Back from a maker of grounds-care machines who sells by catalogue to contractors, councils and estates. They want a remote-controlled tracked flail mower with an 800 mm cut, for banks too steep for a person to follow a mower. They plan on 200 a year.

**Work**
- Rough grass and brambles on slopes up to 30 degrees, in any direction, with turns on the slope. 3 km/h on the level.
- The flail rotor turns at 3,600 rpm. Cutting height 40 to 180 mm, set from the handset. The head must ride over 50 mm bumps by itself.
- Full days far from the mains. Refuelling or changing packs on the spot is fine.
- Much of it is beside streams, so they want as little oil on board as possible.
- Mud, rain, dust and flying stones. If it rolls over, the power unit must not take the blow.

**Size**
- No more than 400 kg, 1.8 m long and 1.25 m wide, for the trailers their buyers own.
- No more than 850 mm high, to pass under orchard wires.

**What it must work with**
- The 2.4 GHz handset they already sell.
- Their 24 V chargers, so the electrics are 24 V.

**Safety**
- A stop button on the machine, and a full stop when the radio signal is lost.
- Flails at rest within 10 s of being switched off or of an emergency stop.
- It must not start with the flails engaged.
- Guard openings to EN ISO 13857.

**Their shop**
A normal machinery builder: cutting, forming, welding, machining and painting in house. Outside suppliers do castings, forgings, mouldings, rubber, heat treatment, gears and circuit boards. They buy engines, motors and running gear as units.

---

## What a 30 degree bank asks for

I design for 350 kg. On 30 degrees the downhill pull is 350 × 9.81 × sin 30 = 1,720 N, and I allow 300 N for rolling. With the track's cord 97 mm from the sprocket's axis, each side needs 2,020 × 0.097 / 2 = 98 N m. Turning there, with 699 mm of track on the ground, 790 mm between tracks and friction of 0.7, adds 0.7 × 2,970 × 699 / (4 × 790) × 0.097 = 45 N m, so I need a peak of about 143 N m.

The flail tips run 125 mm from the rotor's axis. At 3,600 rpm that is 47 m/s, which sets the guarding.

## Power without much oil

| Choice | Taken | Weighed against it | Why that loses |
|---|---|---|---|
| Source | 8.6 kW air-cooled diesel | Battery | 8 h at half power is 34 kWh: at 150 Wh/kg, 230 kg of packs to carry to the bank and change, against about 12 L of fuel |
| Track drive | Two 24 V gearmotors and an alternator | Hydraulic pump and motors | Tank, hoses and oil beside a stream |
| Rotor drive | Two belt stages that meet on the lift axis | One belt from engine to rotor | Its centres would change from 685 to 698 mm as the head lifts |
| Lift | Electric screw | Hydraulic ram | Oil again; the screw also holds without power |

The engine gives its power at 3,600 rpm, the speed the rotor needs, so all the rotor-drive pulleys are 125 mm.

The alternator gives 28 V × 85 A = 2.4 kW. At rated torque and 60 rpm the tracks take 2 × 115 × 6.3 = 1.45 kW at the shafts, or about 2 kW from the supply. With an alternator of 60% efficiency, a steep climb takes some 3.4 kW from the engine and leaves about 5 kW for cutting.

## Tracks

Each 150 mm rubber track runs round four wheels on the ground and a raised sprocket. The gearmotor gives 115 N m rated and 200 N m peak against the 98 and 143 needed. Eleven teeth at 55 mm move the machine 0.61 m a turn, so 100 rpm gives 3.6 km/h. The motor's 10 N m spring brake acts through 50:1, far above the 83 N m a side that holds the slope.

The wheels straddle the track's guide horns and turn on sealed 6204 bearings. Their axles have flats that slide into slots in two 8 mm plates. Eye bolts set the front idler.

Six outriggers of 40 × 40 × 3 tube carry the plates. If one alone takes half the machine, 1,720 N × 95 mm on a modulus of 4,800 mm³ gives 34 MPa.

## A head that lifts without losing its belts

The head turns in two bronze bushes of 65 mm bore. On the right, the journal is also the countershaft's housing, so both belt stages keep their length at any height. The journals find their line in the bushes before their flanges are bolted tight.

The actuator pulls 3,000 N on at least 119 mm, or 357 N m. I estimate that the head needs 176 N m; it has yet to be weighed. The rod's pin lies in 28 mm slots, so the ground can raise the head by about 28 / 125 rad, or 60 mm at the rotor, without pushing the screw. At the rear end of the skids' soles, 151 mm ahead of the pivot, that is only 34 mm.

The hood is open below and twists easily. A 40 mm square tube along its rear slope ties the arms, the actuator's lugs and the right end plate together.

The skids' soles stand 16 mm below the flail tips when the head is level. Bolted 35 mm higher, they would leave the tips 19 mm below the soles, so they have only this one position. It leaves 45 mm between each runner and its end plate, which an 8 mm plate fills against stones. The lift arms meet their stop pegs with the soles 2 mm above level ground; 3.5 degrees further down, the soles would stand 18 mm below the tracks.

## Rotor, clutch and brake

The rotor is a 76 × 5 tube with 16 stations of three blades, spread over four rows so that force and couple balance. At 17 kg/m on a 990 mm span, its first bending frequency is about 150 Hz, before allowing for its softer necks, against 60 Hz running. It slides 20 mm each way to fit and tighten its belts.

A hand lever pulls an idler into the engine belts through a cable and a spring. With the lever off, or the cable broken, the idler drops and a second spring closes a brake on the countershaft. I estimate 2.9 N m of braking. With about 0.07 kg m² at 377 rad/s that takes 9 s, less what air drag saves.

Twenty-seven chains in front and a rubber flap behind catch stones.

A guard covers each end of the rotor. The right one has 6 mm slots, 10 mm from the pulley. In the left one they would lie 2 mm from the bearing's turning sleeve, so it has none. Both close all round, 1 mm off the end plates, and pass 4 mm under the bearing carriers. The right end plate follows its guard round the countershaft, 12 mm clear of the track; a tail no larger than the pivot's flange needs would leave some 50 mm open behind the belts.

## Materials and processes at 200 a year

The volume doesn't pay for press tools or casting patterns, so most shapes are flat blanks, straight folds and round bar.

| Pieces | Material | Process | What it asks of the shape |
|---|---|---|---|
| Rails, beams, outriggers | S235 tube 40 × 40 × 3 | Sawn, welded | Square ends |
| Deck, track plates, towers | S235, 8 to 12 mm | Laser; drilled or bored where needed | Flat |
| Box walls, covers, guards | S235, 2 mm | Laser, brake or rolls | Constant thickness, open corners |
| Hood skin, end plates | S235, 3 and 6 mm | Laser; skin folded | Four parallel folds |
| Cage | S235 tube, mostly 30 × 2 | Bent, notched | One bend radius, 75 mm |
| Rotor tube, stubs, lugs | S355 | Sawn, turned, laser | Balanced after welding |
| Blades, bushes | C45, hardened | Laser and ground, outer blades bent; turned | Two edges, so blades can be reversed |
| Wheel cups | DC01, 3 mm | Spun | Round, open on one side |
| Sprockets | Wear steel 450 HB | Laser | Flat, bolted to a hub |
| Pulleys | Cast iron | Turned from bar | Bore and grooves in one chucking |
| Pivot bushes | Phosphor bronze | Turned | Plain collar |
| Gaskets, flap | EPDM | Laser | Flat |

The engine, gearmotors, alternator, actuator, tracks, belts, bearings, chains, batteries and controllers are bought.

## Electrics that stay clean and fail safe

The rear box has a bulkhead. Gearmotors and alternator sit in an open bay ahead of it; batteries and electronics sit behind it with a filtered fan. The steel box screens the receiver, so the antenna stands on the lid.

The stop button and a lost signal both drop the main contactor and the fuel solenoid. A switch at the clutch lever lets the electric starter turn only with the lever off. A recoil rope would get round it, so the engine comes with a fixed fan grille in place of its recoil starter. Leads leave through glands; the lift's lead climbs the mast with slack for the actuator's swing.

## Building and servicing it

1. Weld and coat the chassis with its box.
2. Fit wheels, gearmotors, sprockets and tracks.
3. Fit alternator, clutch and engine.
4. Bolt the flails to the rotor, raise it into the hood from below, then lower the head with its arms outside the towers and push in the journals.
5. Fit belts, mast and actuator, then electrics, with the batteries last.
6. Close the box; fit belt guards, cage and covers.

The lid, its rails and the sloping panel come off to free the gearmotors and alternator. For the right gearmotor the alternator comes out first.

## Check against the brief

| Target | Verdict |
|---|---|
| 800 mm cut, 3,600 rpm, 24 V | Met |
| 30 degree slope | Torque met: 98 of 115 N m, or 103 at 370 kg. Grip in turns missed on paper: a track holds 0.7 × 2,970 / 2 = 1,040 N, but turning uphill asks 1,720 / 2 + 45 / 0.097 = 1,320 N of one. The tracks need lugs or spikes that bite deeper. Tipping and engine lubrication to be tested, once the centre of gravity is worked out and the engine's maker has named its tilt limit |
| 3 km/h | Met: 3.6 |
| Height of cut, 40 to 180 mm | Met: about 35 to 202 |
| 50 mm bumps | Met on paper for rounded bumps: at the lowest cut the head stands 11.5 degrees nose down. The 238 mm soles are lowest at their front, where the slots give 28 / 125 × (151 + 238) = 87; their rear is already 238 × sin 11.5 = 47 up, and needs only 3 of its 34. A square edge of 50 mm would catch the runners' noses, which end 282 - 466 × sin 11.5 - 150 × cos 11.5 = 42 up, so the noses must be carried up past 50, clear of the chains |
| Full days | Met with refuelling: under 4 L lasts about 1.3 h at full load, burning 3 L/h |
| Little oil | Partly met: no hydraulics, and a dry paper air filter where an oil bath would add to the oil on board, but engine oil and fuel |
| Mud, rain, dust, stones | Sealed bearings and a gasketed box; to be tested. Stones thrown ahead at high cuts: missed, see the chains below |
| 400 kg | Not shown yet: I design for 350, but the pieces add up nearer 370, too close to the limit for an estimate. To be weighed with fuel and oil |
| 1.8 × 1.25 × 0.85 m | Met: 1.59 × 1.11 × 0.745 |
| Roll-over | Cage stands above the engine; strength to be worked out, then tested |
| Handset, chargers | 2.4 GHz receiver fitted; pairing to be tested. 24 V, 10 A charging socket fitted; the client must still name the chargers' plug and charging voltage |
| Stop button, lost signal | Built in for tracks and engine; to be tested. Full stop missed until the flails are braked too, see the magnet below |
| No start with flails engaged | Met: the electric starter is the only one, and turns only with the lever off. A flat battery has to be charged first |
| Flails stop in 10 s | Lever: about 9 s, to be tested. Emergency stop: missed, as the rotor runs down with the engine and its brake stays open. A holding magnet between lever and cable must drop out with the main contactor, so that the brake closes then too. Still to be worked out are its pull, above the clutch spring's 300 N and the cable's friction, its place at the lever, and how it takes hold again |
| EN ISO 13857 | Met on paper at the rotor: the right guard's 6 mm slots stand the 10 mm from the rotor's pulley that they need. The left guard has none, and round both no gap is over 4 mm. Missed at the engine's belts, which a hand can reach from below, see the weak spots |

Weak spots that must change:
- The handset can't release the flails; someone must reach the lever. The magnet must obey the handset too; only engaging then needs the lever.
- At a 180 mm cut the head stands 19 degrees nose up and the chains end about 100 mm above the lowest flail tips, so stones can fly out ahead. The chain bar must move forward, within the 0.21 m of length still free, and carry chains that reach down to the tips but not back to the flails. That takes at least 0.14 m and chains of about 260 mm. Still to be worked out are the sides of the longer hood, and how such chains drag at low cuts.
- The engine belts' guard has no floor ahead of the deck. An opening of about 100 × 83 mm is left there, 28 mm from the countershaft's pulleys and some 0.4 m from the machine's right side, where one that size needs 850 mm. Sheets must close it and the deck's window under the clutch idler, clear of the brake and of the idler as it drops. The openings in the box floor need mesh, as the alternator's belt runs 0.2 m above them.


Weak spots still open:
- The engine is bolted down solid, so its vibration reaches the frame. Whether welds and electronics last under it must be worked out and tested.
- On long descents the motors brake in their own windings, and may get hot enough to force a stop. A brake resistor must take that heat, up to (1,720 - 300) N × 1 m/s = 1.4 kW at full speed.

The model that follows has neither the magnet, nor the new chain bar and chains, nor the sheets and mesh under the belts, nor the deeper track lugs, higher skid noses and brake resistor. All these changes hold up its release.

design.py (build123d, millimetres) builds the pieces and their assembly, and ends with product, the parts list, where each made piece names the folder of its shop programs. Its other words: bodies: what moves as one, the first standing still; joins: how the copies of a body hold; joints: a tree, each at 0 in the pose drawn; stops: copies that meet at the end of a range; loops: pins that close a linkage; couples: gears, screws, belts and cables; rolls: how it runs on the floor; springs: their two ends; cables: drawn only; order: each copy with the way it comes from, and how far; show: about six seconds of the product at work; along: threaded on before the wire is fixed; yearly: how many are made in a year; spec: the ratings, loads, sizes and flows of such a product; drives: what moves each axis; tools: tool points with their payload. Part 1 of 5:

FILE: design.py
"""Remote-controlled tracked flail mower, 800 mm cut. x runs to the rear, y to its right, z up."""

import math
from functools import cache

from build123d import *


SIDES = (-1, 1)  # left, right
PITCH = {3: 0.5, 4: 0.7, 5: 0.8, 6: 1, 8: 1.25, 10: 1.5, 12: 1.75}
CLEAR = {3: 3.4, 4: 4.5, 6: 6.6, 8: 9, 10: 11, 12: 13.5}
SHEET = 2  # box, covers and guards
EDGE_BREAK = 0.3  # milled on the cut edges that a hand meets, where a piece is too long for the tumbler; not drawn
KEY_W, KEY_H, KEY_SUNK, KEY_L = 8, 7, 4, 25  # DIN 6885 A
WHEEL_BEARING, ROLLER_BEARING, SHAFT_BEARING = (20, 47, 14), (15, 35, 11), (25, 52, 15)  # 6204, 6202, 6205
OUTER_TIGHT, INNER_TIGHT, SLIP = 0.02, 0.01, 0.01  # bearing seats: the ring that turns is tight (N7, k5), the one that stands slides (H7, g6)
END_WASHER_T, STANDOFF_D, LUG_REACH, SCREW_LUG_T = 4, 16, 17, 8

# Chassis
TUBE, TUBE_WALL, TUBE_R = 40, 3, 5
FRAME_Z, FRAME_Y, FRONT_X, REAR_X = 140, 300, -432, 596
FRAME_TOP, RAIL_Y = FRAME_Z + TUBE / 2, FRAME_Y - TUBE / 2
DECK_T = 10
DECK_TOP = FRAME_TOP + DECK_T

# Tracks
TRACK_Y, TRACK_W, TRACK_T, TRACK_LINKS, LUG_H = 395, 150, 10, 37, 13
CORE_H, HORN_H, HORN_IN, HORN_OUT = 11, 26, 9, 19
WHEEL_R, WHEEL_STEP, WHEEL_W, WHEEL_GAP, CUP_T, CUP_BEND, HUB_D = 80, 233, 116, 46, 3, 4, 57
CUP_HOLE = HUB_D + 0.3
WHEEL_Z = LUG_H + TRACK_T + WHEEL_R
WHEEL_X = [-335 + k * WHEEL_STEP for k in range(4)]
CROSS_X = [WHEEL_X[1] - WHEEL_R - TUBE / 2 - 4, *[x + WHEEL_STEP / 2 for x in WHEEL_X[1:3]]]  # the first leaves the front idler its whole slide
SPROCKET, SPROCKET_R, SPROCKET_T, TEETH, SPROCKET_BOLT_R = (246, 255), 92, 12, 11, 37
TRACK_WHEELS = [(WHEEL_X[0], WHEEL_Z, WHEEL_R), (WHEEL_X[-1], WHEEL_Z, WHEEL_R), (*SPROCKET, SPROCKET_R)]
PLATE_GAP, PLATE_T, SPACER_L = 136, 8, 10
AXLE_L, AXLE_FLATS, AXLE_SLOT, AXLE_WASHER = 151, 17, 17.5, (13, 30, 6)  # DIN 7349
GUSSET, GUSSET_T, GUSSET_X, SPROCKET_KEY_L = (44, 62), 6, 12, 50
PLATE_IN, PLATE_OUT = TRACK_Y - PLATE_GAP / 2 - PLATE_T, TRACK_Y + PLATE_GAP / 2
TENSION_BACK, TENSION_LUG_X, TENSION_LUG_T, EYE_T, EYE_BOLT_L = 30, -242, 8, 14, 130  # DIN 444 M12
EYE_SEAT = 2 * AXLE_WASHER[2]  # two washers under each eye leave room for a spanner on its nuts
EYE_OUT = EYE_SEAT + EYE_T / 2
PLATE_TOOLING = [(x, FRAME_Z) for x in (-280, 320)]  # holes that hold the outer plate while its edges are broken
ROLLER_R, ROLLER_W, ROLLER_GAP, CARRIER_ALONG = 35, 40, 5, 190
MOTOR_D, MOTOR_L, MOTOR_BOLT_R, MOTOR_SHOULDER, MOTOR_SHAFT = 116, 255, 48, 13, 30
COVER_Y, COVER_RIM, COVER_SLOPE = 509, 24, 45
COVER_FACE = [(-377, 68), (368, 68), (368, 138), (242, 302), (-377, 130)]
COVER_SCREWS = [(-283, 138), (-19, 194), (-19, 84), (310, 145)]

# Cage
CAGE_D, CAGE_WALL, CAGE_BEND, CAGE_Z, CAGE_REAR, CAGE_LEAN = 30, 2, 75, 730, 590, 3.3
CAGE_NOTCH = CAGE_D + 0.2
FOOT_X, FOOT_T, FOOT_BOLT, PAD_T = -333, 6, 36, 10
FOOT_Z = FRAME_TOP + PAD_T
TOP_BAR_X, MID_BAR_Z, MID_BAR_D, NOTCH_BACK = (-212, 240), 510, 25, 6
POST_X, POST_FOOT, POST_BOLT_Z, SOCKET_TOP, SOCKET_WALL, SOCKET_R, SPIGOT, SPIGOT_L = 160, 408, 378, 400, 4, 8, 31, 60  # the socket is EN 10219 40 x 40 x 4
GUARD_RAIL_Z, GUARD_RAIL_OUT, GUARD_RAIL_NOTCH = (391, 437), 135, 31.6

# Rear box
BOX_FRONT, BOX_TOP, BOX_KNEE, BOX_BROW, BOX_SEAM, FLOOR_T, GASKET_T = 181, 543, 426, 238, 519, 4, 2
GASKET_SQUEEZED = 0.8 * GASKET_T
BOX_Y, FLOOR_Z, LID_Z = FRAME_Y + SHEET, FRAME_TOP + FLOOR_T, BOX_TOP + GASKET_SQUEEZED
LID_RAIL, LID_RAIL_X, LID_THREAD = (12, 25), (241, 588), 12
LID_RAIL_SCREWS = [(259, 529), (501, 529)]
LID_SCREWS = [(x, s * (FRAME_Y - LID_RAIL[0] / 2)) for s in SIDES for x in (275, 375, 475, 575)]
BROW_RAIL_Y, BROW_SCREW_Y, BROW_SCREW_DOWN = FRAME_Y - LID_RAIL[0], 193, 18
FRONT_TOP, SKIRT_FOOT, SKIRT_END, SKIRT_SCREWS = 418, 401, 155, [(-230, 409), (95, 409)]
BULKHEAD_X, BULKHEAD_LIP, EARTH_STUD, OUTLET = 380, 15, (-121, 363), (-40, 445)  # parts the motor bay from the electrics
BULKHEAD_REAR = BULKHEAD_X + SHEET
STOP_BUTTON, CHARGE_SOCKET, CHARGE_SCREW = (552, 463), (552, 395), 19
BEACON, BEACON_Z, BEACON_SCREW_R, BEACON_HOLE = (342, 30), LID_Z + SHEET + GASKET_SQUEEZED, 35, 12
ANTENNA, ANTENNA_D, ANTENNA_H, ANTENNA_STUD, ANTENNA_HOLE = (540, 0), 46, 15, (12, 14), 12.4  # on the lid, since the steel box screens the receiver
GLAND_HOLE, MOTOR_GLANDS, FRONT_GLANDS = 16.4, [(s * y, 192) for s in SIDES for y in (224, 258)], [(232, 335)]
GLANDS = {"starter": (-127, 250), "alternator": (-196, 385), "field": (-160, 385), "beacon": (-275, 492), "lift": (126, 240), "engine": (126, 276), "throttle": FRONT_GLANDS[0]}
FAN, FAN_SIZE, FAN_T, FAN_PITCH, FILTER_T, VENT_W, ISOLATOR, ISOLATOR_DEEP = (150, 445), 120, 25, 105, 5, 6, (-130, 420), 45  # on the rear wall
BATTERY, BATTERY_X, STRAP_BOLT, STOP_T = (181, 77, 167), 488, 91, 8
BATTERY_PAD_T = 3
STRAP_TOP = BATTERY[2] + 0.85 * BATTERY_PAD_T + SHEET  # the strap squeezes the pad
CONTROLLERS, CONTROLLER_SCREWS = [(490, s * 232) for s in SIDES], [(i * 84, j * 18) for i in SIDES for j in SIDES]
CONTACTOR, FUSE_BLOCK, RELAY_MODULE, RECEIVER = (532, -146), (441, -146), (527, 146), (435, 146)
BATTERY_FUSES = (-225, 325)  # on the bulkhead
UNIT_SCREWS = {CONTACTOR: 32, FUSE_BLOCK: 36, RELAY_MODULE: 42, RECEIVER: 30}
BOARD_AT, BOARD, BOARD_T, BOARD_LIFT = (-205, 465), (70, 110), 1.6, 10  # on the bulkhead
BOARD_HOLES = [(i * (BOARD[0] / 2 - 4.5), j * (BOARD[1] / 2 - 4.5)) for i in SIDES for j in SIDES]
PLUGS = {"supply": (27, -36), "stop": (27, -21), "contactor": (27, -6), "beacon": (27, 9), "relays": (27, 31),  # on the board
         "left drive": (-27, -35), "right drive": (-27, -16), "receiver": (-27, 2), "lift": (-27, 18), "throttle": (-27, 34)}

# Engine and belts
CRANK = (-22, 302)
ENGINE_FEET, ENGINE_SLIDE, ENGINE_FACE_Y = [(i * 88, y) for i in SIDES for y in (-30, 80)], (-2, 10), 110
KEEPER_D, KEEPER_ANGLES, KEEPER_CIRCLE, KEEPER_GAP, KEEPER_SUNK, KEEPER_BEND = 8, (-75, 75), 165, 3.5, 14, 10
PULLEY_D, PULLEY_BORE, PULLEY_EDGE, PULLEY_RECESS = 125, 25, 12.5, (60, 14)
GROOVE_STEP, SECTION_B, SECTION_AV13 = 19, (17, 14, 11, 34), (13, 12, 9, 36)  # width, the groove's depth, the belt's height, the angle of ISO 4183 (B) and ISO 2790 (AV13)
INNER_PULLEY_Y, OUTER_PULLEY_Y, PULLEY_SPACER_L, PULLEY_SEAT = 128, 516, 8, 29
PULLEY_W = 2 * PULLEY_EDGE + GROOVE_STEP
ALTERNATOR, ALTERNATOR_Y, ALTERNATOR_PULLEY, ALTERNATOR_EAR, ALTERNATOR_SLIDE = (285, 395), 155, 70, (75, 120), (-16, 18)
BRACKET_T, BRACKET_BEND, BRACKET_FLANGE, BRACKET_Z, BRACKET_LEG, BRACKET_BOLT_Y = 8, 10, 55, (325, 396), (318, 356), 124
GUARD_R, GUARD_TOP, GUARD_Y, GUARD_FOOT, GUARD_CHIN, GUARD_NOTCH_X = 78, [(-30, 427), (125, 475)], (124, 207), 175, 225, -105  # over the engine's belts
GUARD_LUG_X, GUARD_LUG_Z = (-200, -135), 300
CHEEK_TOOLING = (-400, 340)  # a hole that holds the guard's cheek while its edges are broken

# Clutch and brake, drawn engaged. The lever pulls the idler into the belts through a spring; let go, or with the cable broken, the idler drops and the brake closes
CLUTCH, IDLER, CLUTCH_Y, CLUTCH_T, CLUTCH_SWING = (-387, 198), (-298, 238), 181, 6, 14
IDLER_D, IDLER_FLANGE, IDLER_W, IDLER_HUB = 125, 135, 43, (18, 42)
CLUTCH_PIN, CLUTCH_PIN_L, CLUTCH_BOSS_D = 16, 30, 24  # ISO 7379
CLUTCH_SPRING, BRAKE_SPRING, LEVER_SPRING = (18, 3, 17, 78, 99), (20, 2.5, 8, 53, 32), (24, 2, 3, 34, 20)  # outside, wire, coils, free and fitted length
HOOK, HOOK_HOLE, HOOK_EAR, PULL_ANGLE, BRAKE_SPRING_X = (90, -30), 4, 5, 20, -28  # from the arm's pivot
EYE_TRAVEL, EYE_ROD, GUIDE_GAP, GUIDE_L, CABLE_POST, CABLE_POST_AT = 33, (5, 58), 10, 50, (30, 8), 20
DRUM_W, DRUM_BORE, SHOE, SHOE_Y, SHOE_ANGLE, LINING_T = 18, 100, (20, 16, 5), 173, -79, 5
LEVER, LEVER_T, LEVER_L, LEVER_CABLE, LEVER_SWING, LEVER_SHIFT, LEVER_BOSS_L = (430, 425), 6, 190, 52, 45, 4.5, 14
LEVER_W, LEVER_HOUSING_X, LEVER_HOUSING_Z, ADJUSTER_Z = 20, (337, 564), (394, 484), 467
LEVER_SCREWS = [(480, 412), (540, 450)]
LEVER_Y = BOX_Y + LEVER_BOSS_L
LEVER_PACK = LEVER_T + LEVER_SPRING[4]
SENSOR_R, SENSOR_GAP, SENSOR_L = 38, 2, 50  # sees the lever in its off notch

# Head, in its own frame: u to the rear, v up, from the rotor's axis
ROTOR, HEAD_TILT, LIFT_DOWN, LIFT_UP = (-718, 312), 20, 31.5, 3  # at its lowest the skids stay 2 above level ground
HOOD_Y, HOOD_T, END_T = 459, 3, 6
END_Y = HOOD_Y + END_T
LIP_U, LIP_T, LIP_H, LIP_TOP, WALL_U = -247, 8, 25, 48, 160
HOOD = [(LIP_U + LIP_T, LIP_TOP), (-178, LIP_TOP), (-71, 139), (68, 139), (WALL_U, 56), (WALL_U, -5)]
PIVOT, ARM_Y, ARM_T, JOURNAL_D, FLANGE_R, FLANGE_T, FLANGE_BOLT_R = (276, 69), 210.5, 8, 65, 58, 8, 47
CROSS_TUBE_AT, CROSS_TUBE_GAP, ARM_TOE = 113, 27, (18, 4, 9)  # the tube's middle down the hood's rear slope, its gap to the left end plate; the toe's length and heights
TOWER_Y, TOWER_T, BUSH_D, BUSH_COLLAR, PEG_D, PEG_R = 195, 12, 72, 3, 18, 75
WELDED_PLAY = 0.3  # of pins and journals in welded seats
PIVOT_HOLE, TOWER_TOP, NIPPLE_THREAD = 66.5, 52, 8  # the journals find their line in the towers' bushes before their flanges are bolted tight
MAST_TOP, ROD_EYE, CLEVIS_Y, CLEVIS_T, PIN_D, MAST_FOOT_T = (-397, 528), (153, 120), 21, 6, 12, 10
FLOAT = 28  # the rod's pin lies in slots, so that the ground can lift the head
MAST_BOLTS = [(FRONT_X + TUBE / 2, y) for y in (-85, -50, 50, 85)] + [(-290, s * 60) for s in SIDES]
CHAINS, CHAIN_STEP, CHAIN_V, LINK_WIRE, LINK_PITCH, LINK_WIDTH = 27, 34, 36, 5, 28, 19
HOOP_D, HOOP_WALL, HOOP_U, HOOP_FOOT, HOOP_TOP, HOOP_BEND, HOOP_SPLAY = 22, 2, 15, 116, 330, 66, 12
MESH_STEP, MESH_OPEN = (12, 18), 0.75
ROTOR_D, ROTOR_WALL, ROTOR_Y, DISC_T, NECK_D, ROTOR_JOURNAL = 76, 5, 448, 4, 40, 30
PIN_R, LUG_T, BLADE_W, BLADE_T, BLADE_L, BLADE_KNEE, BLADE_LEG, BLADE_SPLAY = 60, 6, 36, 4, 65, 28, 43, 37
BLADE_BEND, BLADE_LAND, BLADE_BEVEL, FLAIL_BUSH_D, FLAIL_GAP = 8, 1, 25, 16, 14
STATION_STEP = 49
ROWS = {-90: (1, 5, 10, 14), 90: (2, 7, 9, 12), 180: (0, 4, 11, 15), 0: (3, 6, 8, 13)}  # balanced in force and couple
CARRIER_T, UNIT_HOLES, UNIT_FLANGE, UNIT_L = 10, 83, 13, 40  # UCF206
CARRIER_BOLTS, ROTOR_SLIDE, ROTOR_ENTRY = [(i * 42, j * 66) for i in SIDES for j in SIDES], 20, -8  # the rotor slides this far each way, to fit and to tighten its belts
UNIT_HALF, JACK_U, JACK_V, JACK_L, IDLE_PLAY = 54, 78, 28, 65, 4
SKID, SKID_T, SKID_W, SKID_BEND, SKID_PLATE_T = [(-190, -81), (-113, -141), (125, -141), (187, -113)], 6, 36, 50, 8  # the soles stand 16 below the flails
SKID_BOLTS = [(-150, -39), (-84, -72), (84, -72), (132, -70)]

CHEEK_BOLT, CHEEK_HOLE, HOOD_SCREW = (-196, 14), (-229, 35), (-18, 126)
FLAP_T, FLAP_V, FLAP_BOLT_V, STRIP_T = 5, (-66, 22), 10, 3
FLAP_BOLTS = [k * 140 for k in range(-3, 4)]
EDGE_STRIP_Y, EDGE_STRIP_SCREW = 437, 46
GUARD_NOSE, GUARD_NOSE_R, SHORT_SPACER, LONG_SPACER = [(-97, -86), (-174, 3), (-60, 103)], 68, 52, 105  # the guards pass under the bearing carriers
LEFT_GUARD_BOLTS, RIGHT_GUARD_BOLTS = [(-122, 0), (0, 86), (120, 0)], [(-122, 0), (64, 96), (183, 53), (109, -57)]
LEFT_GUARD_TAIL = [(68, 103), (135, 65), (135, -42), (100, -86)]
RIGHT_GUARD_TAIL, RIGHT_GUARD_R = [(348, 146), (348, -8), (253, -16), (130, -86)], 45
CHEVRONS, CHEVRON_V, CHEVRON_RISE, CHEVRON_BACK, CHEVRON_W = (43, 69, 96), -6, 35, 17, 6  # 10 from the pulley, EN ISO 13857


def polar(r, angle, about=(0, 0)):
    return (about[0] + r * math.cos(math.radians(angle)), about[1] + r * math.sin(math.radians(angle)))


def ring(r, count, start=0, about=(0, 0)):
    return [polar(r, start + k * 360 / count, about) for k in range(count)]


def bearing_to(a, b):
    return math.degrees(math.atan2(b[1] - a[1], b[0] - a[0]))


def on_head(u, v):
    """A point of the head's frame as x, z."""
    return polar(v, 90 - HEAD_TILT, polar(u, -HEAD_TILT, ROTOR))


def cage_x(z):
    """The middle of the leaning front posts at a height."""
    return FOOT_X + (z - FOOT_Z - FOOT_T / 2) * math.tan(math.radians(CAGE_LEAN))


def brow_x(z):
    """The outside of the box's sloping front at a height."""
    return BOX_FRONT + (z - BOX_KNEE) * (BOX_BROW - BOX_FRONT) / (BOX_TOP - BOX_KNEE)


def runs(wheels):
    """The direction of each straight run of a belt that goes anticlockwise round wheels (x, z, radius); a negative radius bends it back."""
    return [bearing_to(a, b) + math.degrees(math.asin((a[2] - b[2]) / math.dist(a[:2], b[:2]))) for a, b in zip(wheels, wheels[1:] + wheels[:1])]


LIFT = on_head(*PIVOT)
ROD_END = on_head(*ROD_EYE)
ACTUATOR_L = math.dist(MAST_TOP, ROD_END)
REAR_RUN, TOP_RUN = runs(TRACK_WHEELS)[1:]
SPROCKET_PHASE = (REAR_RUN + TOP_RUN % 360) / 2 - 90
CARRIER = polar(CARRIER_ALONG, TOP_RUN, polar(SPROCKET_R - ROLLER_R, TOP_RUN - 90, SPROCKET))
CAGE_PATHS = [[(FOOT_X, s * RAIL_Y, FOOT_Z + FOOT_T / 2), (cage_x(CAGE_Z), s * RAIL_Y, CAGE_Z), (CAGE_REAR, s * RAIL_Y, CAGE_Z), (CAGE_REAR, 0, CAGE_Z)] for s in SIDES]
GUARD_RAIL_ENDS = [(cage_x(GUARD_RAIL_Z[0]), GUARD_RAIL_Z[0]), (POST_X, GUARD_RAIL_Z[1])]
GUARD_RAIL_SPAN = math.dist(*GUARD_RAIL_ENDS)
GUARD_RAIL_PATH = [(0, NOTCH_BACK, 0), (0, GUARD_RAIL_OUT, 0), (GUARD_RAIL_SPAN, GUARD_RAIL_OUT, 0), (GUARD_RAIL_SPAN, NOTCH_BACK, 0)]
HOOP_Y = END_Y + HOOP_D / 2
HOOP_PATH = [(0, -HOOP_Y, HOOP_FOOT), (0, -HOOP_Y - HOOP_SPLAY, HOOP_TOP), (0, HOOP_Y + HOOP_SPLAY, HOOP_TOP), (0, HOOP_Y, HOOP_FOOT)]
HOUSING_Y = (INNER_PULLEY_Y + PULLEY_W + PULLEY_SPACER_L, OUTER_PULLEY_Y - PULLEY_SPACER_L)
HOUSING_L = HOUSING_Y[1] - HOUSING_Y[0]
COUNTERSHAFT_L = HOUSING_L + 2 * (PULLEY_SPACER_L + PULLEY_SEAT)
UNIT_Y = END_Y + CARRIER_T
REAR_SLOPE = bearing_to(HOOD[3], HOOD[4])
SPRING_Y, HOOK_AT = CLUTCH_Y + CLUTCH_T / 2, (CLUTCH[0] + HOOK[0], CLUTCH[1] + HOOK[1])
HOOK_INSIDE = CLUTCH_SPRING[0] / 2 - CLUTCH_SPRING[1]
HOOK_SLACK = (HOOK_HOLE - CLUTCH_SPRING[1]) / 2 - HOOK_INSIDE + math.sqrt(HOOK_INSIDE ** 2 - (CLUTCH_T / 2) ** 2)  # each hook bears on the two rims of its hole
EYE_ALONG = CLUTCH_SPRING[4] + 2 * HOOK_SLACK  # from the arm's hook, along the pull
GUIDE_ALONG = EYE_ALONG + GUIDE_GAP
POST_ALONG = GUIDE_ALONG + CABLE_POST_AT
BRAKE_SEAT = (CLUTCH[0] + BRAKE_SPRING_X, SPRING_Y)
DRUM_SPOT = polar(PULLEY_D / 2 + LINING_T + SHOE[2], SHOE_ANGLE, LIFT)
SHOE_AT = polar(math.dist(CLUTCH, DRUM_SPOT), bearing_to(CLUTCH, DRUM_SPOT) + CLUTCH_SWING)  # the back of the lifted shoe, from the arm's pivot
SHOE_TILT = SHOE_ANGLE + 90 + CLUTCH_SWING
SENSOR = polar(SENSOR_R, 90 + LEVER_SWING, LEVER)
FAN_SCREWS, OUTLET_SCREWS = (ring(FAN_PITCH / math.sqrt(2), 4, 45, at) for at in (FAN, OUTLET))
GRILLE = {rise: round(2 * math.sqrt((FAN_SIZE / 2 - 4) ** 2 - rise ** 2)) for rise in range(-48, 49, VENT_W + SHEET)}  # the length of each slot before a fan or filter
KEEPER_CRANK = KEEPER_CIRCLE / 2 - PULLEY_D / 2 - KEEPER_GAP - KEEPER_D / 2
KEEPER_PATH = [(0, 0, -KEEPER_SUNK), (0, 0, 13), (-KEEPER_CRANK, 0, 13 + KEEPER_CRANK), (-KEEPER_CRANK, 0, INNER_PULLEY_Y + PULLEY_W - 3 - ENGINE_FACE_Y)]
SLOPE = Pos((HOOD[1][0] + HOOD[2][0]) / 2, 0, (HOOD[1][1] + HOOD[2][1]) / 2) * Rot(0, -bearing_to(HOOD[1], HOOD[2]), 0)
BROW = Pos(BOX_BROW, 0, BOX_TOP) * Rot(0, -bearing_to((BOX_FRONT, BOX_KNEE), (BOX_BROW, BOX_TOP)), 0) * Pos(-BROW_SCREW_DOWN, 0)
CHAIN_Y = [(k - (CHAINS - 1) / 2) * CHAIN_STEP for k in range(CHAINS)]
CHAIN_EYE = (LIP_U - LINK_WIRE / 2, CHAIN_V + (LINK_WIDTH - 2 * LINK_WIRE) / 2 - LINK_PITCH - LINK_WIRE / 2)
STATIONS = [((k - 7.5) * STATION_STEP, row, -19 if row == 90 else -90) for k in range(16) for row in ROWS if k in ROWS[row]]  # y, row, the way the flail hangs


# ---------------------------------------------------------------- sketches

def rounded(corners, r=0):
    """A face through corners (x, y) or (x, y, radius); r rounds those that name no radius."""
    points, cuts = [Vector(*c[:2]) for c in corners], []
    for k, (c, p) in enumerate(zip(corners, points)):
        a, b = (points[k - 1] - p).normalized(), (points[(k + 1) % len(points)] - p).normalized()
        radius, half = c[2] if len(c) > 2 else r, math.acos(max(-1, a.dot(b))) / 2
        back = radius / math.tan(half)
        cuts.append((p + a * back, p + (a + b).normalized() * (radius / math.sin(half) - radius), p + b * back) if back > 1e-6 else (p, None, p))
    edges = []
    for (start, middle, end), following in zip(cuts, cuts[1:] + cuts[:1]):
        if middle is not None:
            edges.append(Edge.make_three_point_arc(start, middle, end))
        if (following[0] - end).length > 1e-6:
            edges.append(Edge.make_line(end, following[0]))
    face = Face(Wire(edges))
    return face if face.normal_at().Z > 0 else -face


def bent(line, t, r):
    """The section of bent sheet: t thick to the right of line, with inside radius r, or the radius that a corner names."""
    near, far = [], []
    for k, p in enumerate(line):
        before = bearing_to(line[k - 1], p) if k else bearing_to(p, line[1])
        turn = (bearing_to(p, line[k + 1]) - before + 180) % 360 - 180 if k < len(line) - 1 else 0
        inside = p[2] if len(p) > 2 else r
        radii = (0, 0) if abs(turn) < 1e-6 else (inside, inside + t) if turn > 0 else (inside + t, inside)
        near.append((*p[:2], radii[0]))
        far.append((*polar(t / math.cos(math.radians(turn / 2)), before + turn / 2 - 90, p), radii[1]))
    return rounded(near + far[::-1])


def half_section(steps):
    """Half the section of a turned piece, through (diameter, z) or (diameter, z, chamfer)."""
    points, corners = [Vector(s[0] / 2, s[1]) for s in steps], []
    for k, (s, p) in enumerate(zip(steps, points)):
        corners += [p + (q - p).normalized() * s[2] for q in (points[k - 1], points[(k + 1) % len(points)])] if len(s) > 2 else [p]
    return Plane.XZ * rounded([(c.X, c.Y) for c in corners])


def tapped_end(d, z, depth, way):
    """The steps of a blind tapped hole in the end face at z, from its mouth to the drill's point."""
    core, floor = round(d - PITCH[d] + 0.01, 1), z + way * (depth + 3 * PITCH[d])
    return [(d, z), (d, z + way * depth), (core, z + way * depth), (core, floor), (0, floor + way * core / 2 / math.tan(math.radians(70)))]


def holes(d, points):
    with Locations(*points):
        Circle(d / 2, mode=Mode.SUBTRACT)


def slots(w, travel, points):
    with Locations(*points):
        SlotCenterToCenter(travel, w, mode=Mode.SUBTRACT)


def window(x0, y0, x1, y1, r):
    add(rounded([(x0, y0), (x1, y0), (x1, y1), (x0, y1)], r), mode=Mode.SUBTRACT)


def rod(d, start, end, mode=Mode.ADD):
    """A cylinder from one point to another."""
    way = Vector(end) - Vector(start)
    add(Solid.make_cylinder(d / 2, way.length, Plane(start, z_dir=way)), mode=mode)


def block(x, y, z, r=0, mode=Mode.ADD):
    """A box between limits, its upright edges rounded."""
    extrude(Pos(0, 0, z[0]) * rounded([(x[0], y[0]), (x[1], y[0]), (x[1], y[1]), (x[0], y[1])], r), z[1] - z[0], dir=(0, 0, 1), mode=mode)


def shaft_keyway(d, z, length=KEY_L):
    extrude(Plane.YZ.offset(d / 2 - KEY_SUNK) * Pos(0, z) * rounded([(i * KEY_W / 2, j * length / 2) for i, j in ((-1, -1), (1, -1), (1, 1), (-1, 1))], KEY_W / 2), KEY_H, dir=(1, 0, 0), mode=Mode.SUBTRACT)


def keyway_top(d):
    return d / 2 + KEY_H - KEY_SUNK + 0.3


def loop(wheels, offset=0):
    """The closed line of a belt round its wheels, offset outward."""
    ways, edges = runs(wheels), []
    for k, (a, b) in enumerate(zip(wheels, wheels[1:] + wheels[:1])):
        wrap = (ways[k] - ways[k - 1]) % 360 - (360 if a[2] < 0 else 0)
        arc = [polar(a[2] + offset, ways[k - 1] - 90 + f * wrap, a) for f in (0, 0.5, 1)]
        edges += [Edge.make_three_point_arc(*arc), Edge.make_line(arc[2], polar(b[2] + offset, ways[k] - 90, b))]
    return Wire(edges)


def square_tube(length, wall=TUBE_WALL, r=TUBE_R):
    with BuildPart() as tube:
        with BuildSketch():
            RectangleRounded(TUBE, TUBE, r)
            RectangleRounded(TUBE - 2 * wall, TUBE - 2 * wall, r - wall, mode=Mode.SUBTRACT)
        extrude(amount=length)
    return tube.part


def bent_tube(path, d, wall, bend):
    with BuildPart() as tube:
        with BuildLine() as line:
            FilletPolyline(*path, radius=bend)
        with BuildSketch(Plane(path[0], z_dir=Vector(path[1]) - Vector(path[0]))):
            Circle(d / 2)
            Circle(d / 2 - wall, mode=Mode.SUBTRACT)
        sweep(path=line.wire())
    return tube.part


def sleeve(outside, bore, length, edge=0.5):
    with BuildPart() as part:
        revolve(half_section([(bore, 0, edge), (outside, 0, edge), (outside, length, edge), (bore, length, edge)]), Axis.Z)
    return part.part


def standoff(length):
    with BuildPart() as part:
        revolve(half_section([(0, 0), (STANDOFF_D, 0, 0.5), (STANDOFF_D, length, 0.5), *tapped_end(8, length, 18, -1)]), Axis.Z)
    return part.part


# ---------------------------------------------------------------- chassis

def make_side_rail():
    return square_tube(REAR_X - FRONT_X - 2 * TUBE)


def make_rear_beam():
    with BuildPart() as beam:
        add(square_tube(2 * FRAME_Y))
        for x, y in FLOOR_M4:  # room for the tips of the screws in the box's floor
            if x > REAR_X - TUBE:
                rod(6, (x - REAR_X + TUBE / 2, 0, FRAME_Y - y), (x - REAR_X + TUBE / 2, TUBE, FRAME_Y - y), Mode.SUBTRACT)
    return beam.part


def make_front_beam():
    with BuildPart() as beam:
        add(square_tube(2 * FRAME_Y))
        for _, y in MAST_BOLTS[:4]:  # room for the tips of the mast bolts
            rod(12, (0, 0, FRAME_Y + y), (0, TUBE, FRAME_Y + y), Mode.SUBTRACT)
    return beam.part


def make_cross_member():
    return square_tube(2 * (FRAME_Y - TUBE))


def make_outrigger():
    return square_tube(PLATE_OUT - FRAME_Y)


def make_deck():
    with BuildPart() as deck:
        with BuildSketch():
            add(rounded([(FRONT_X + TUBE_R, -222), (-215, -222), (-180, -105), (-140, -105), (-125, -62), (105, -62), (105, 112), (-20, 112), (-85, 232), (FRONT_X + TUBE_R, 232)], 8))
            window(-362, 123, -232, 194, 8)  # the clutch idler and its arm drop in here
            holes(BRAKE_SPRING[0] + 1, [BRAKE_SEAT])  # the brake spring's seat, which drains to the front
            window(FRONT_X, SPRING_Y - 7, BRAKE_SEAT[0], SPRING_Y + 7, 0)
            window(-88, -12, -12, 62, 15)  # oil drain
            holes(10, MAST_BOLTS)
            slots(CLEAR[10], ENGINE_SLIDE[1] - ENGINE_SLIDE[0], [(CRANK[0] + x + sum(ENGINE_SLIDE) / 2, y) for x, y in ENGINE_FEET])  # the engine slides back as its belts stretch
        extrude(amount=DECK_T)
    return deck.part


def axle_slot(closed, mouth):
    """A slot along x for an axle's flats, flared at its mouth."""
    half = AXLE_SLOT / 2
    side = [(closed, half, 4), (10 - mouth, half, 4), (-mouth - 1, half + 5)]
    return rounded(side + [(x, -y, *r) for x, y, *r in side[::-1]])


def track_plate(*top):
    """What both plates of a track frame share: the beam's outline with the given top, and the slots that lead the axles to their places."""
    nose, foot, seat = 40, 62, (WHEEL_BEARING[0] - SLIP) / 2
    with BuildSketch() as plate:
        add(rounded([(WHEEL_X[0] - nose, foot, 20), (WHEEL_X[-1] + 38, foot, 20), (WHEEL_X[-1] + 38, 132, 20), *top, (WHEEL_X[0] - nose, 138, 20)]))
        add([Pos(x, WHEEL_Z) * Rot(0, 0, 90) * axle_slot(seat, WHEEL_Z - foot) for x in WHEEL_X[1:]], mode=Mode.SUBTRACT)
        add(Pos(WHEEL_X[0], WHEEL_Z) * axle_slot(TENSION_BACK + seat, nose), mode=Mode.SUBTRACT)
    return plate.sketch


def make_inner_track_plate():
    with BuildPart() as plate:
        with BuildSketch():
            add(track_plate((293, 322, 50), (185, 322, 50), (-335, 174, 40)))  # fills the loop and carries the gearmotor
            with Locations(*[(x, FRAME_Z - 0.3) for x in CROSS_X]):  # rests on the outriggers
                RectangleRounded(TUBE + 0.6, TUBE + 0.6, TUBE_R, mode=Mode.SUBTRACT)
            holes(60.4, [SPROCKET])
            holes(CLEAR[10], ring(MOTOR_BOLT_R, 4, 45, SPROCKET))
        extrude(amount=PLATE_T)
    return plate.part


def make_outer_track_plate():
    with BuildPart() as plate:
        with BuildSketch():
            add(track_plate((335, 172, 30), (125, 172, 25), (CARRIER[0] + 18, CARRIER[1] + 26, 20), (-40, 215, 25), (-65, 172, 25), (-255, 172, 40)))
            holes(CLEAR[8], [CARRIER, *PLATE_TOOLING])
        extrude(amount=PLATE_T)
    return plate.part


def make_motor_gusset():  # braces the inner track plate against the sprocket's overhang
    wide, high = GUSSET
    with BuildPart() as gusset:
        with BuildSketch():
            add(rounded([(6, 0), (wide, 0), (wide, 8), (8, high), (0, high), (0, 6)]))
        extrude(amount=GUSSET_T)
    return gusset.part


def make_tension_lug():
    with BuildPart() as lug:
        with BuildSketch():
            add(rounded([(-15, 0), (15, 0), (15, EYE_OUT + 14, 8), (-15, EYE_OUT + 14, 8)]))
            holes(CLEAR[12], [(0, EYE_OUT)])
        extrude(amount=TENSION_LUG_T)
    return lug.part


def make_screw_lug():
    with BuildPart() as lug:
        with BuildSketch():
            add(rounded([(-12, 0), (12, 0), (12, LUG_REACH + 12, 8), (-12, LUG_REACH + 12, 8)]))
            holes(8, [(0, LUG_REACH)])
        extrude(amount=SCREW_LUG_T)
    return lug.part


def make_cover_standoff():
    return standoff(COVER_Y - SHEET - PLATE_OUT - PLATE_T)


def make_pivot_tower():  # bored first; a mandrel through both bores keeps them in line while they are welded
    foot, middle = DECK_TOP - LIFT[1], TOWER_T / 2
    with BuildPart() as tower:
        with BuildSketch():
            add(rounded([(12, foot), (160, foot), (160, foot + 12, 6), (78, foot + 45, 30), (52, TOWER_TOP, 48), (-52, TOWER_TOP, 46), (-52, -30, 30), (-18, -96, 15)]))
            holes(BUSH_D, [(0, 0)])
            holes(PEG_D + 0.3, [(0, -PEG_R)])
            holes(12, [(CLUTCH[0] - LIFT[0], CLUTCH[1] - LIFT[1])])
        extrude(amount=TOWER_T)
        rod(6, (0, TOWER_TOP, middle), (0, TOWER_TOP - NIPPLE_THREAD, middle), Mode.SUBTRACT)
        rod(5, (0, TOWER_TOP, middle), (0, 0, middle), Mode.SUBTRACT)
    return tower.part


def make_stop_peg():
    with BuildPart() as peg:
        Cylinder(PEG_D / 2, 27, align=(Align.CENTER, Align.CENTER, Align.MIN))
    return peg.part


def make_pivot_bush():
    with BuildPart() as bush:
        revolve(half_section([(JOURNAL_D, -BUSH_COLLAR, 0.5), (84, -BUSH_COLLAR, 0.5), (84, 0), (BUSH_D + 0.06, 0), (BUSH_D + 0.06, TOWER_T + 4, 1), (JOURNAL_D, TOWER_T + 4, 0.5)]), Axis.Z)
        rod(5, (0, 0, TOWER_T / 2), (BUSH_D, 0, TOWER_T / 2), Mode.SUBTRACT)  # grease way
    return bush.part


def make_foot_pad():
    with BuildPart() as pad:
        with BuildSketch():
            RectangleRounded(2 * FOOT_BOLT + 28, 26, 4)
            holes(8, [(s * FOOT_BOLT, 0) for s in SIDES])
        extrude(amount=PAD_T)
    return pad.part


def make_post_socket():
    with BuildPart() as socket:
        add(square_tube(SOCKET_TOP - FRAME_TOP, SOCKET_WALL, SOCKET_R))
        rod(CLEAR[10], (0, -TUBE, POST_BOLT_Z - FRAME_TOP), (0, TUBE, POST_BOLT_Z - FRAME_TOP), Mode.SUBTRACT)
        rod(8, (0, -TUBE, 8), (0, TUBE, 8), Mode.SUBTRACT)  # drain
    return socket.part


# ---------------------------------------------------------------- running gear

def make_wheel_hub():
    end, seat, middle = WHEEL_W / 2, WHEEL_W / 2 - WHEEL_BEARING[2], WHEEL_GAP / 2
    side = [(42, seat), (WHEEL_BEARING[1] - OUTER_TIGHT, seat), (WHEEL_BEARING[1] - OUTER_TIGHT, end, 0.5), (HUB_D, end, 1), (HUB_D, middle), (60, middle)]
    with BuildPart() as hub:
        revolve(half_section(side + [(d, -z, *c) for d, z, *c in side[::-1]]), Axis.Z)
    return hub.part


def make_wheel_cup():
    with BuildPart() as cup:
        revolve(Plane.XZ * bent([(WHEEL_R, (WHEEL_W - WHEEL_GAP) / 2), (WHEEL_R, 0), (CUP_HOLE / 2, 0)], CUP_T, CUP_BEND), Axis.Z)
    return cup.part


FLATS_FROM = PLATE_GAP / 2 - 1


def make_wheel_axle():  # the track plates are welded 0.5 further apart, and the axle bolts draw them in
    end, shoulder, seat = AXLE_L / 2, WHEEL_W / 2 - WHEEL_BEARING[2], WHEEL_BEARING[0] - SLIP
    side = [(25, shoulder), (seat, shoulder), (seat, end, 1), *tapped_end(12, end, 24, -1)]
    with BuildPart() as axle:
        revolve(half_section(side + [(d, -z, *c) for d, z, *c in side[::-1]]), Axis.Z)
        for i in SIDES:
            for span in ((-end, -FLATS_FROM), (FLATS_FROM, end)):
                block((-seat, seat), (i * AXLE_FLATS / 2, i * seat), span, mode=Mode.SUBTRACT)
    return axle.part


def make_axle_spacer():
    return sleeve(28, WHEEL_BEARING[0] + 0.2, SPACER_L)


def make_sprocket():
    root = SPROCKET_R - CORE_H - 3
    with BuildPart() as sprocket:
        with BuildSketch():
            Circle(SPROCKET_R)
            with PolarLocations(0, TEETH):
                add(rounded([(root, -11, 4), (SPROCKET_R + 4, -17), (SPROCKET_R + 4, 17), (root, 11, 4)]), mode=Mode.SUBTRACT)
            holes(45.3, [(0, 0)])
            holes(CLEAR[8], ring(SPROCKET_BOLT_R, 4, 45))
            holes(22, ring(55, 4))
        extrude(amount=SPROCKET_T)
    return sprocket.part


SPROCKET_HUB_L = TRACK_Y + SPROCKET_T / 2 - PLATE_IN - MOTOR_SHOULDER


def make_sprocket_hub():
    face = SPROCKET_HUB_L - SPROCKET_T
    with BuildPart() as hub:
        revolve(half_section([(MOTOR_SHAFT, 0, 1), (50, 0, 1), (50, face - 12), (92, face - 12, 1), (92, face, 0.5), (45, face), (45, SPROCKET_HUB_L, 1), (MOTOR_SHAFT, SPROCKET_HUB_L, 0.5)]), Axis.Z)
        block((0, keyway_top(MOTOR_SHAFT)), (-KEY_W / 2, KEY_W / 2), (0, SPROCKET_HUB_L), mode=Mode.SUBTRACT)
        for x, y in ring(SPROCKET_BOLT_R, 4, 45):
            rod(8, (x, y, face - 12), (x, y, face), Mode.SUBTRACT)
    return hub.part


def make_end_washer():
    with BuildPart() as washer:
        with BuildSketch():
            Circle(20)
            holes(CLEAR[10], [(0, 0)])
        extrude(amount=END_WASHER_T)
    return washer.part


def make_roller():
    seat, width = ROLLER_BEARING[1] - OUTER_TIGHT, ROLLER_BEARING[2]
    with BuildPart() as roller:
        revolve(half_section([(seat, 0, 0.5), (2 * ROLLER_R, 0, 1), (2 * ROLLER_R, ROLLER_W, 1), (seat, ROLLER_W, 0.5), (seat, ROLLER_W - width), (30, ROLLER_W - width), (30, width), (seat, width)]), Axis.Z)
    return roller.part


def make_roller_axle():  # stops short of the plate, so that its bolt clamps the inner rings
    short, head = 0.5, ROLLER_GAP + ROLLER_W
    with BuildPart() as axle:
        revolve(half_section([*tapped_end(8, short, 18, 1)[::-1], (ROLLER_BEARING[0] - SLIP, short, 0.5), (ROLLER_BEARING[0] - SLIP, head), (20, head), (20, head + 3, 0.5), (0, head + 3)]), Axis.Z)
    return axle.part


def make_roller_spacer():
    return sleeve(20, ROLLER_BEARING[0] + 0.2, ROLLER_GAP, 0.3)


def make_roller_sleeve():  # between the inner rings
    return sleeve(20, ROLLER_BEARING[0] + 0.2, ROLLER_W - 2 * ROLLER_BEARING[2])


def make_left_track_cover():
    count, knee = len(COVER_FACE), 2 * SHEET
    ways = [bearing_to(COVER_FACE[k], COVER_FACE[(k + 1) % count]) for k in range(count)]
    with BuildPart() as cover:
        with BuildSketch():
            Polygon(*COVER_FACE, align=None)
            holes(CLEAR[8], COVER_SCREWS)
        extrude(amount=-SHEET)
        for k, way in enumerate(ways):  # a bevelled rim on each edge, mitred at the corners
            length = math.dist(COVER_FACE[k], COVER_FACE[(k + 1) % count])
            flare = [COVER_RIM * math.cos(math.radians(COVER_SLOPE)) * math.tan(math.radians(turn % 360 / 2)) for turn in (way - ways[k - 1], ways[(k + 1) % count] - way)]
            fold = Pos(*COVER_FACE[k], -knee) * Rot(0, 0, way)
            strip = Plane(fold * Pos(0, 0, SHEET) * Rot(90, 0, 0)) * rounded([(0.5, 0), (length - 0.5, 0), (length - 0.5, SHEET), (0.5, SHEET)])
            revolve(strip, Axis(fold.position, (*polar(1, way), 0)), COVER_SLOPE)
            rim = Plane(fold * Rot(COVER_SLOPE, 0, 0) * Pos(0, 0, SHEET))
            extrude(rim * rounded([(0.5, 0), (0.5 - flare[0], -COVER_RIM, 2), (length - 0.5 + flare[1], -COVER_RIM, 2), (length - 0.5, 0)]), SHEET, dir=rim.z_dir)
    return cover.part


def make_right_track_cover():
    with BuildPart() as cover:
        add(mirror(make_left_track_cover(), Plane.XY, mode=Mode.PRIVATE))
    return cover.part


# ---------------------------------------------------------------- cage

def make_left_cage_hoop():
    return bent_tube(CAGE_PATHS[0], CAGE_D, CAGE_WALL, CAGE_BEND)


def make_right_cage_hoop():
    return bent_tube(CAGE_PATHS[1], CAGE_D, CAGE_WALL, CAGE_BEND)


def notched_tube(d, ends, notches):
    """A tube along x, notched upright to sit on cage tubes at the given places."""
    with BuildPart() as tube:
        with BuildSketch(Plane.YZ.offset(ends[0])):
            Circle(d / 2)
            Circle(d / 2 - CAGE_WALL, mode=Mode.SUBTRACT)
        extrude(amount=ends[1] - ends[0])
        for x in notches:
            rod(CAGE_NOTCH, (x, 0, -d), (x, 0, d), Mode.SUBTRACT)
    return tube.part


TOP_BAR_ENDS = (NOTCH_BACK - RAIL_Y, RAIL_Y - NOTCH_BACK)
MID_BAR_ENDS = (10 - RAIL_Y, RAIL_Y - 10)
POST_ENDS = (POST_FOOT - CAGE_Z, -NOTCH_BACK)


def make_cage_top_bar():
    return notched_tube(CAGE_D, TOP_BAR_ENDS, (-RAIL_Y, RAIL_Y))


def make_cage_front_bar():
    return notched_tube(MID_BAR_D, MID_BAR_ENDS, (-RAIL_Y, RAIL_Y))


def make_cage_post():
    return notched_tube(CAGE_D, POST_ENDS, (0,))


def make_post_spigot():  # round, with a lead-in, and solid, so that its bolt clamps it to the socket's outer wall
    with BuildPart() as spigot:
        revolve(half_section([(0, -SPIGOT_L), (SPIGOT, -SPIGOT_L, 5), (SPIGOT, 0, 0.5), (0, 0)]), Axis.Z)
        rod(10, (0, -SPIGOT, POST_BOLT_Z - POST_FOOT), (0, SPIGOT, POST_BOLT_Z - POST_FOOT), Mode.SUBTRACT)
    return spigot.part


def make_cage_side_rail():
    with BuildPart() as rail:
        add(bent_tube(GUARD_RAIL_PATH, CAGE_D, CAGE_WALL, CAGE_BEND))
        for x in (0, GUARD_RAIL_SPAN):
            rod(GUARD_RAIL_NOTCH, (x, 0, -CAGE_D), (x, 0, CAGE_D), Mode.SUBTRACT)
    return rail.part


def make_cage_foot():
    with BuildPart() as foot:
        with BuildSketch():
            RectangleRounded(2 * FOOT_BOLT + 28, 46, 10)
            holes(CAGE_D + 0.4, [(0, 0)])
            holes(CLEAR[8], [(s * FOOT_BOLT, 0) for s in SIDES])
        extrude(amount=FOOT_T)
    return foot.part


# ---------------------------------------------------------------- rear box

FLOOR_M4 = [(x + i, y + j) for x, y in CONTROLLERS for i, j in CONTROLLER_SCREWS] + [(x + s * half, y) for (x, y), half in UNIT_SCREWS.items() for s in SIDES]
BOARD_SCREWS = [(BOARD_AT[0] - y, BOARD_AT[1] + x) for x, y in BOARD_HOLES]
FUSE_SCREWS = ring(UNIT_SCREWS[FUSE_BLOCK], 2, 0, BATTERY_FUSES)
BRACKET_BOLTS = [(BRACKET_BOLT_Y, BRACKET_Z[0] + 14), (BRACKET_BOLT_Y, BRACKET_Z[1] - 14)]
BRACKET_FOOT_BOLT = (sum(BRACKET_LEG) / 2, BRACKET_BOLT_Y)
STRAP_BOLTS = [(BATTERY_X, s * STRAP_BOLT) for s in SIDES]
BELT_Y = [INNER_PULLEY_Y + PULLEY_EDGE + k * GROOVE_STEP for k in range(3)]
ALTERNATOR_BOLTS = ring(ALTERNATOR_EAR[0], 2, ALTERNATOR_EAR[1], ALTERNATOR)


def make_box_floor():
    with BuildPart() as floor:
        with BuildSketch():
            add(rounded([(BOX_FRONT, -FRAME_Y), (REAR_X - SHEET, -FRAME_Y, 3), (REAR_X - SHEET, FRAME_Y, 3), (BOX_FRONT, FRAME_Y)]))
            holes(4, FLOOR_M4)
            holes(CLEAR[8], [BRACKET_FOOT_BOLT])
            holes(CLEAR[6], STRAP_BOLTS)
            holes(8, [(430, s * 98) for s in SIDES])  # drains
            for y0, y1 in ((-250, 85), (185, 250)):  # air rises through the motor bay
                window(280, y0, 360, y1, 12)
        extrude(amount=FLOOR_T)
    return floor.part


def box_side(*sensors):
    step = SOCKET_TOP + 8
    with BuildPart() as side:
        with BuildSketch():
            add(rounded([(POST_X - TUBE / 2, FRAME_TOP), (BOX_SEAM, FRAME_TOP), (BOX_SEAM, BOX_TOP), (BOX_BROW, BOX_TOP), (brow_x(step), step, 4), (POST_X - TUBE / 2, step, 4)]))
            holes(MOTOR_D + 4, [SPROCKET])
            holes(CLEAR[10], [(POST_X, POST_BOLT_Z)])
            holes(CLEAR[6], LID_RAIL_SCREWS)
            for at in sensors:
                holes(12.4, [at])
        extrude(amount=SHEET)
    return side.part


def make_left_box_side():
    return box_side()


def make_right_box_side():
    return box_side(SENSOR)


def make_box_front():
    with BuildPart() as panel:
        with BuildSketch():
            add(rounded([(-FRAME_Y, FLOOR_Z), (FRAME_Y, FLOOR_Z), (FRAME_Y, FRONT_TOP), (-FRAME_Y, FRONT_TOP)]))
            window(BELT_Y[2] - 14, 304, BELT_Y[2] + 14, BOX_TOP, 8)  # the alternator's belt drops in here
            window(-96, 185, 96, 385, 15)  # air and cables pass behind the engine
            holes(GLAND_HOLE, FRONT_GLANDS)
            holes(CLEAR[8], BRACKET_BOLTS)
            holes(CLEAR[6], SKIRT_SCREWS)
        extrude(amount=SHEET)
    return panel.part

def make_brow_panel():  # comes off to free the alternator and the gearmotors
    x, half = BOX_FRONT - SHEET, FRAME_Y - 0.5
    knee = BOX_KNEE - SHEET * (BOX_TOP - BOX_KNEE) / (BOX_BROW - BOX_FRONT)
    with BuildPart() as panel:
        extrude(Plane.XZ * bent([(x, SKIRT_FOOT), (x, knee), (BOX_BROW, BOX_TOP)], SHEET, SHEET), half, both=True)
        with BuildSketch(Plane.YZ.offset(x)):
            with Locations(*SKIRT_SCREWS):
                Circle(CLEAR[6] / 2)
        extrude(amount=SHEET, mode=Mode.SUBTRACT)
        with BuildSketch(Plane(BROW)):
            with Locations(*ring(BROW_SCREW_Y, 2, 90)):
                Circle(CLEAR[6] / 2)
            with Locations((-58, 170)), GridLocations(VENT_W + 3, 112, 9, 2):  # the opening under the brow is barred against fingers
                SlotOverall(106, VENT_W, rotation=90)
        extrude(amount=-SHEET, mode=Mode.SUBTRACT)
        with BuildSketch(Plane(BROW)):  # the skirt ends short of the alternator's belt
            add(rounded([(-170, SKIRT_END), (-108, SKIRT_END), (-108, FRAME_Y), (-170, FRAME_Y)]))
        extrude(amount=20, both=True, mode=Mode.SUBTRACT)
    return panel.part


def make_bulkhead():  # keeps the heat and dirt of the alternator and the gearmotors from the batteries and the electronics
    with BuildPart() as wall:
        extrude(Plane.XZ * bent([(BULKHEAD_X, FLOOR_Z), (BULKHEAD_X, BOX_TOP), (BULKHEAD_X + BULKHEAD_LIP, BOX_TOP)], SHEET, SHEET), FRAME_Y, both=True)
        for s in SIDES:  # the lid rails pass here
            block((BULKHEAD_X, BULKHEAD_X + BULKHEAD_LIP), (s * (BROW_RAIL_Y - 0.5), s * FRAME_Y), (BOX_TOP - LID_RAIL[1] - 0.5, BOX_TOP), mode=Mode.SUBTRACT)
        with BuildSketch(Plane.YZ.offset(BULKHEAD_X)):
            for rise, length in GRILLE.items():
                with Locations((OUTLET[0], OUTLET[1] + rise)):
                    SlotOverall(length, VENT_W)
            for d, places in ((GLAND_HOLE, [*MOTOR_GLANDS, *GLANDS.values()]), (CLEAR[8], [*BRACKET_BOLTS, EARTH_STUD]), (CLEAR[4], OUTLET_SCREWS + FUSE_SCREWS), (CLEAR[3], BOARD_SCREWS)):
                with Locations(*places):
                    Circle(d / 2)
        extrude(amount=SHEET, mode=Mode.SUBTRACT)
    return wall.part


def make_box_rear():
    with BuildPart() as panel:
        extrude(Pos(0, 0, FRAME_TOP) * bent([(BOX_SEAM, BOX_Y), (REAR_X, BOX_Y), (REAR_X, -BOX_Y), (BOX_SEAM, -BOX_Y)], SHEET, SHEET), BOX_TOP - FRAME_TOP)
        with BuildSketch(Plane.XZ.offset(FRAME_Y)):
            with Locations(STOP_BUTTON, CHARGE_SOCKET):  # 22 mm panel holes, IEC 60947-5-1
                Circle(22.5 / 2)
            with Locations(*ring(CHARGE_SCREW, 2, 0, CHARGE_SOCKET)):
                Circle(CLEAR[4] / 2)
        extrude(amount=SHEET, mode=Mode.SUBTRACT)
        with BuildSketch(Plane.YZ.offset(REAR_X)):  # the fan's grille and the isolator's hole
            for rise, length in GRILLE.items():
                with Locations((FAN[0], FAN[1] + rise)):
                    SlotOverall(length, VENT_W)
            with Locations(*FAN_SCREWS):
                Circle(CLEAR[4] / 2)
            with Locations(ISOLATOR):
                Circle(22.5 / 2)
        extrude(amount=-SHEET, mode=Mode.SUBTRACT)
    return panel.part


def lid_outline():
    with BuildSketch() as outline:
        add(rounded([(BOX_BROW - 2, -BOX_Y), (REAR_X, -BOX_Y), (REAR_X, BOX_Y), (BOX_BROW - 2, BOX_Y)], 4))
        holes(CLEAR[6], LID_SCREWS)
    return outline.sketch


def make_box_lid():
    with BuildPart() as lid:
        with BuildSketch():
            add(lid_outline())
            holes(CLEAR[4], ring(BEACON_SCREW_R, 3, 0, BEACON))
            holes(BEACON_HOLE, [BEACON])
            holes(ANTENNA_HOLE, [ANTENNA])
        extrude(amount=SHEET)
    return lid.part


def make_beacon_gasket():  # keeps rain from the lid's holes
    with BuildPart() as gasket:
        with BuildSketch():
            Circle(BEACON_SCREW_R + 10)
            holes(CLEAR[4], ring(BEACON_SCREW_R, 3))
            holes(BEACON_HOLE, [(0, 0)])
        extrude(amount=GASKET_T)
    return gasket.part


def make_lid_gasket():  # keeps out rain from above, and seals on the bulkhead
    with BuildPart() as gasket:
        with BuildSketch():
            add(lid_outline())
            window(BOX_BROW + 10, 16 - FRAME_Y, BULKHEAD_X - 2, FRAME_Y - 16, 6)
            window(BULKHEAD_X + BULKHEAD_LIP + 2, 16 - FRAME_Y, REAR_X - 12, FRAME_Y - 16, 6)
        extrude(amount=GASKET_T)
    return gasket.part


def make_lid_rail():
    width, height = LID_RAIL
    with BuildPart() as rail:
        block(LID_RAIL_X, (-width / 2, width / 2), (-height / 2, height / 2))
        for x, z in LID_RAIL_SCREWS:
            rod(6, (x, -width, z - BOX_TOP + height / 2), (x, width, z - BOX_TOP + height / 2), Mode.SUBTRACT)
        for x, _ in LID_SCREWS[:4]:
            revolve(Pos(x, 0) * half_section([(0, height / 2), *tapped_end(6, height / 2, LID_THREAD, -1)]), Axis((x, 0, 0), (0, 0, 1)), mode=Mode.SUBTRACT)
    return rail.part


def make_brow_rail():  # stiffens the edge that the lid's gasket presses on
    with BuildPart() as rail:
        with BuildSketch():
            Rectangle(LID_RAIL[1], 2 * BROW_RAIL_Y)
            holes(6, ring(BROW_SCREW_Y, 2, 90))
        extrude(amount=LID_RAIL[0])
    return rail.part


def make_alternator_bracket():  # bolted to the box front, the bulkhead and the floor, so that it is stiff and yet lifts out over the right gearmotor
    wall, outer, (low, high), (toe, heel) = BOX_FRONT + SHEET, ALTERNATOR_Y + BRACKET_T, BRACKET_Z, BRACKET_LEG
    tip, turn, travel = outer - BRACKET_FLANGE, BRACKET_BEND + BRACKET_T, ALTERNATOR_SLIDE[1] - ALTERNATOR_SLIDE[0]
    front, rear = wall + turn, BULKHEAD_X - turn
    with BuildPart() as bracket:
        with BuildSketch(Plane.XZ.offset(-outer)):
            add(rounded([(front, low), (280, low, 20), (toe, 280, 20), (toe, FLOOR_Z + turn), (heel, FLOOR_Z + turn), (heel, low, 4), (rear, low), (rear, high), (heel, high, 4), (heel, 450, 30), (295, 482, 20),
                         (216, 482, 15), (front + 6, high, 4), (front, high)]))
            slots(ALTERNATOR_PULLEY + 4, travel, [(ALTERNATOR[0] + sum(ALTERNATOR_SLIDE) / 2, ALTERNATOR[1])])
            slots(CLEAR[10], travel, [(x + sum(ALTERNATOR_SLIDE) / 2, z) for x, z in ALTERNATOR_BOLTS])
        extrude(amount=BRACKET_T)
        for line in ([(wall, tip), (wall, outer), (front + 1, outer)], [(rear - 1, outer), (BULKHEAD_X, outer), (BULKHEAD_X, tip)]):
            extrude(Pos(0, 0, low) * bent(line, BRACKET_T, BRACKET_BEND), high - low)
        extrude(Plane.YZ.offset(toe) * bent([(outer, FLOOR_Z + turn + 1), (outer, FLOOR_Z), (tip, FLOOR_Z)], BRACKET_T, BRACKET_BEND), heel - toe, dir=(1, 0, 0))
        for y, z in BRACKET_BOLTS:
            rod(8, (wall, y, z), (BULKHEAD_X, y, z), Mode.SUBTRACT)
        rod(8, (*BRACKET_FOOT_BOLT, FLOOR_Z), (*BRACKET_FOOT_BOLT, FLOOR_Z + BRACKET_T), Mode.SUBTRACT)
    return bracket.part


def make_battery_stop():
    with BuildPart() as stop:
        with BuildSketch():
            RectangleRounded(12, 120, 3)
        extrude(amount=STOP_T)
    return stop.part


def make_battery_pad():
    with BuildPart() as pad:
        with BuildSketch():
            RectangleRounded(40, 2 * BATTERY[1] - 6, 3)
        extrude(amount=BATTERY_PAD_T)
    return pad.part


def make_battery_strap():
    half, top, foot = BATTERY[1] + SHEET + 0.2, STRAP_TOP, STRAP_BOLT + 8
    with BuildPart() as strap:
        extrude(Plane.YZ * bent([(-foot, SHEET), (-half, SHEET), (-half, top), (half, top), (half, SHEET), (foot, SHEET)], SHEET, SHEET), 20, both=True)
        for s in SIDES:
            rod(CLEAR[6], (0, s * STRAP_BOLT, 0), (0, s * STRAP_BOLT, SHEET), Mode.SUBTRACT)
    return strap.part


def make_control_board():
    with BuildPart() as board:
        with BuildSketch():
            Rectangle(*BOARD)
            holes(3.2, BOARD_HOLES)
        extrude(amount=BOARD_T)
    return board.part


# ---------------------------------------------------------------- belt drive and clutch

def groove(d, z, section):
    """The four steps of a V groove, upward."""
    wide, depth, _, angle = section
    floor = wide / 2 - depth * math.tan(math.radians(angle / 2))
    return [(d, z - wide / 2), (d - 2 * depth, z - floor), (d - 2 * depth, z + floor), (d, z + wide / 2)]
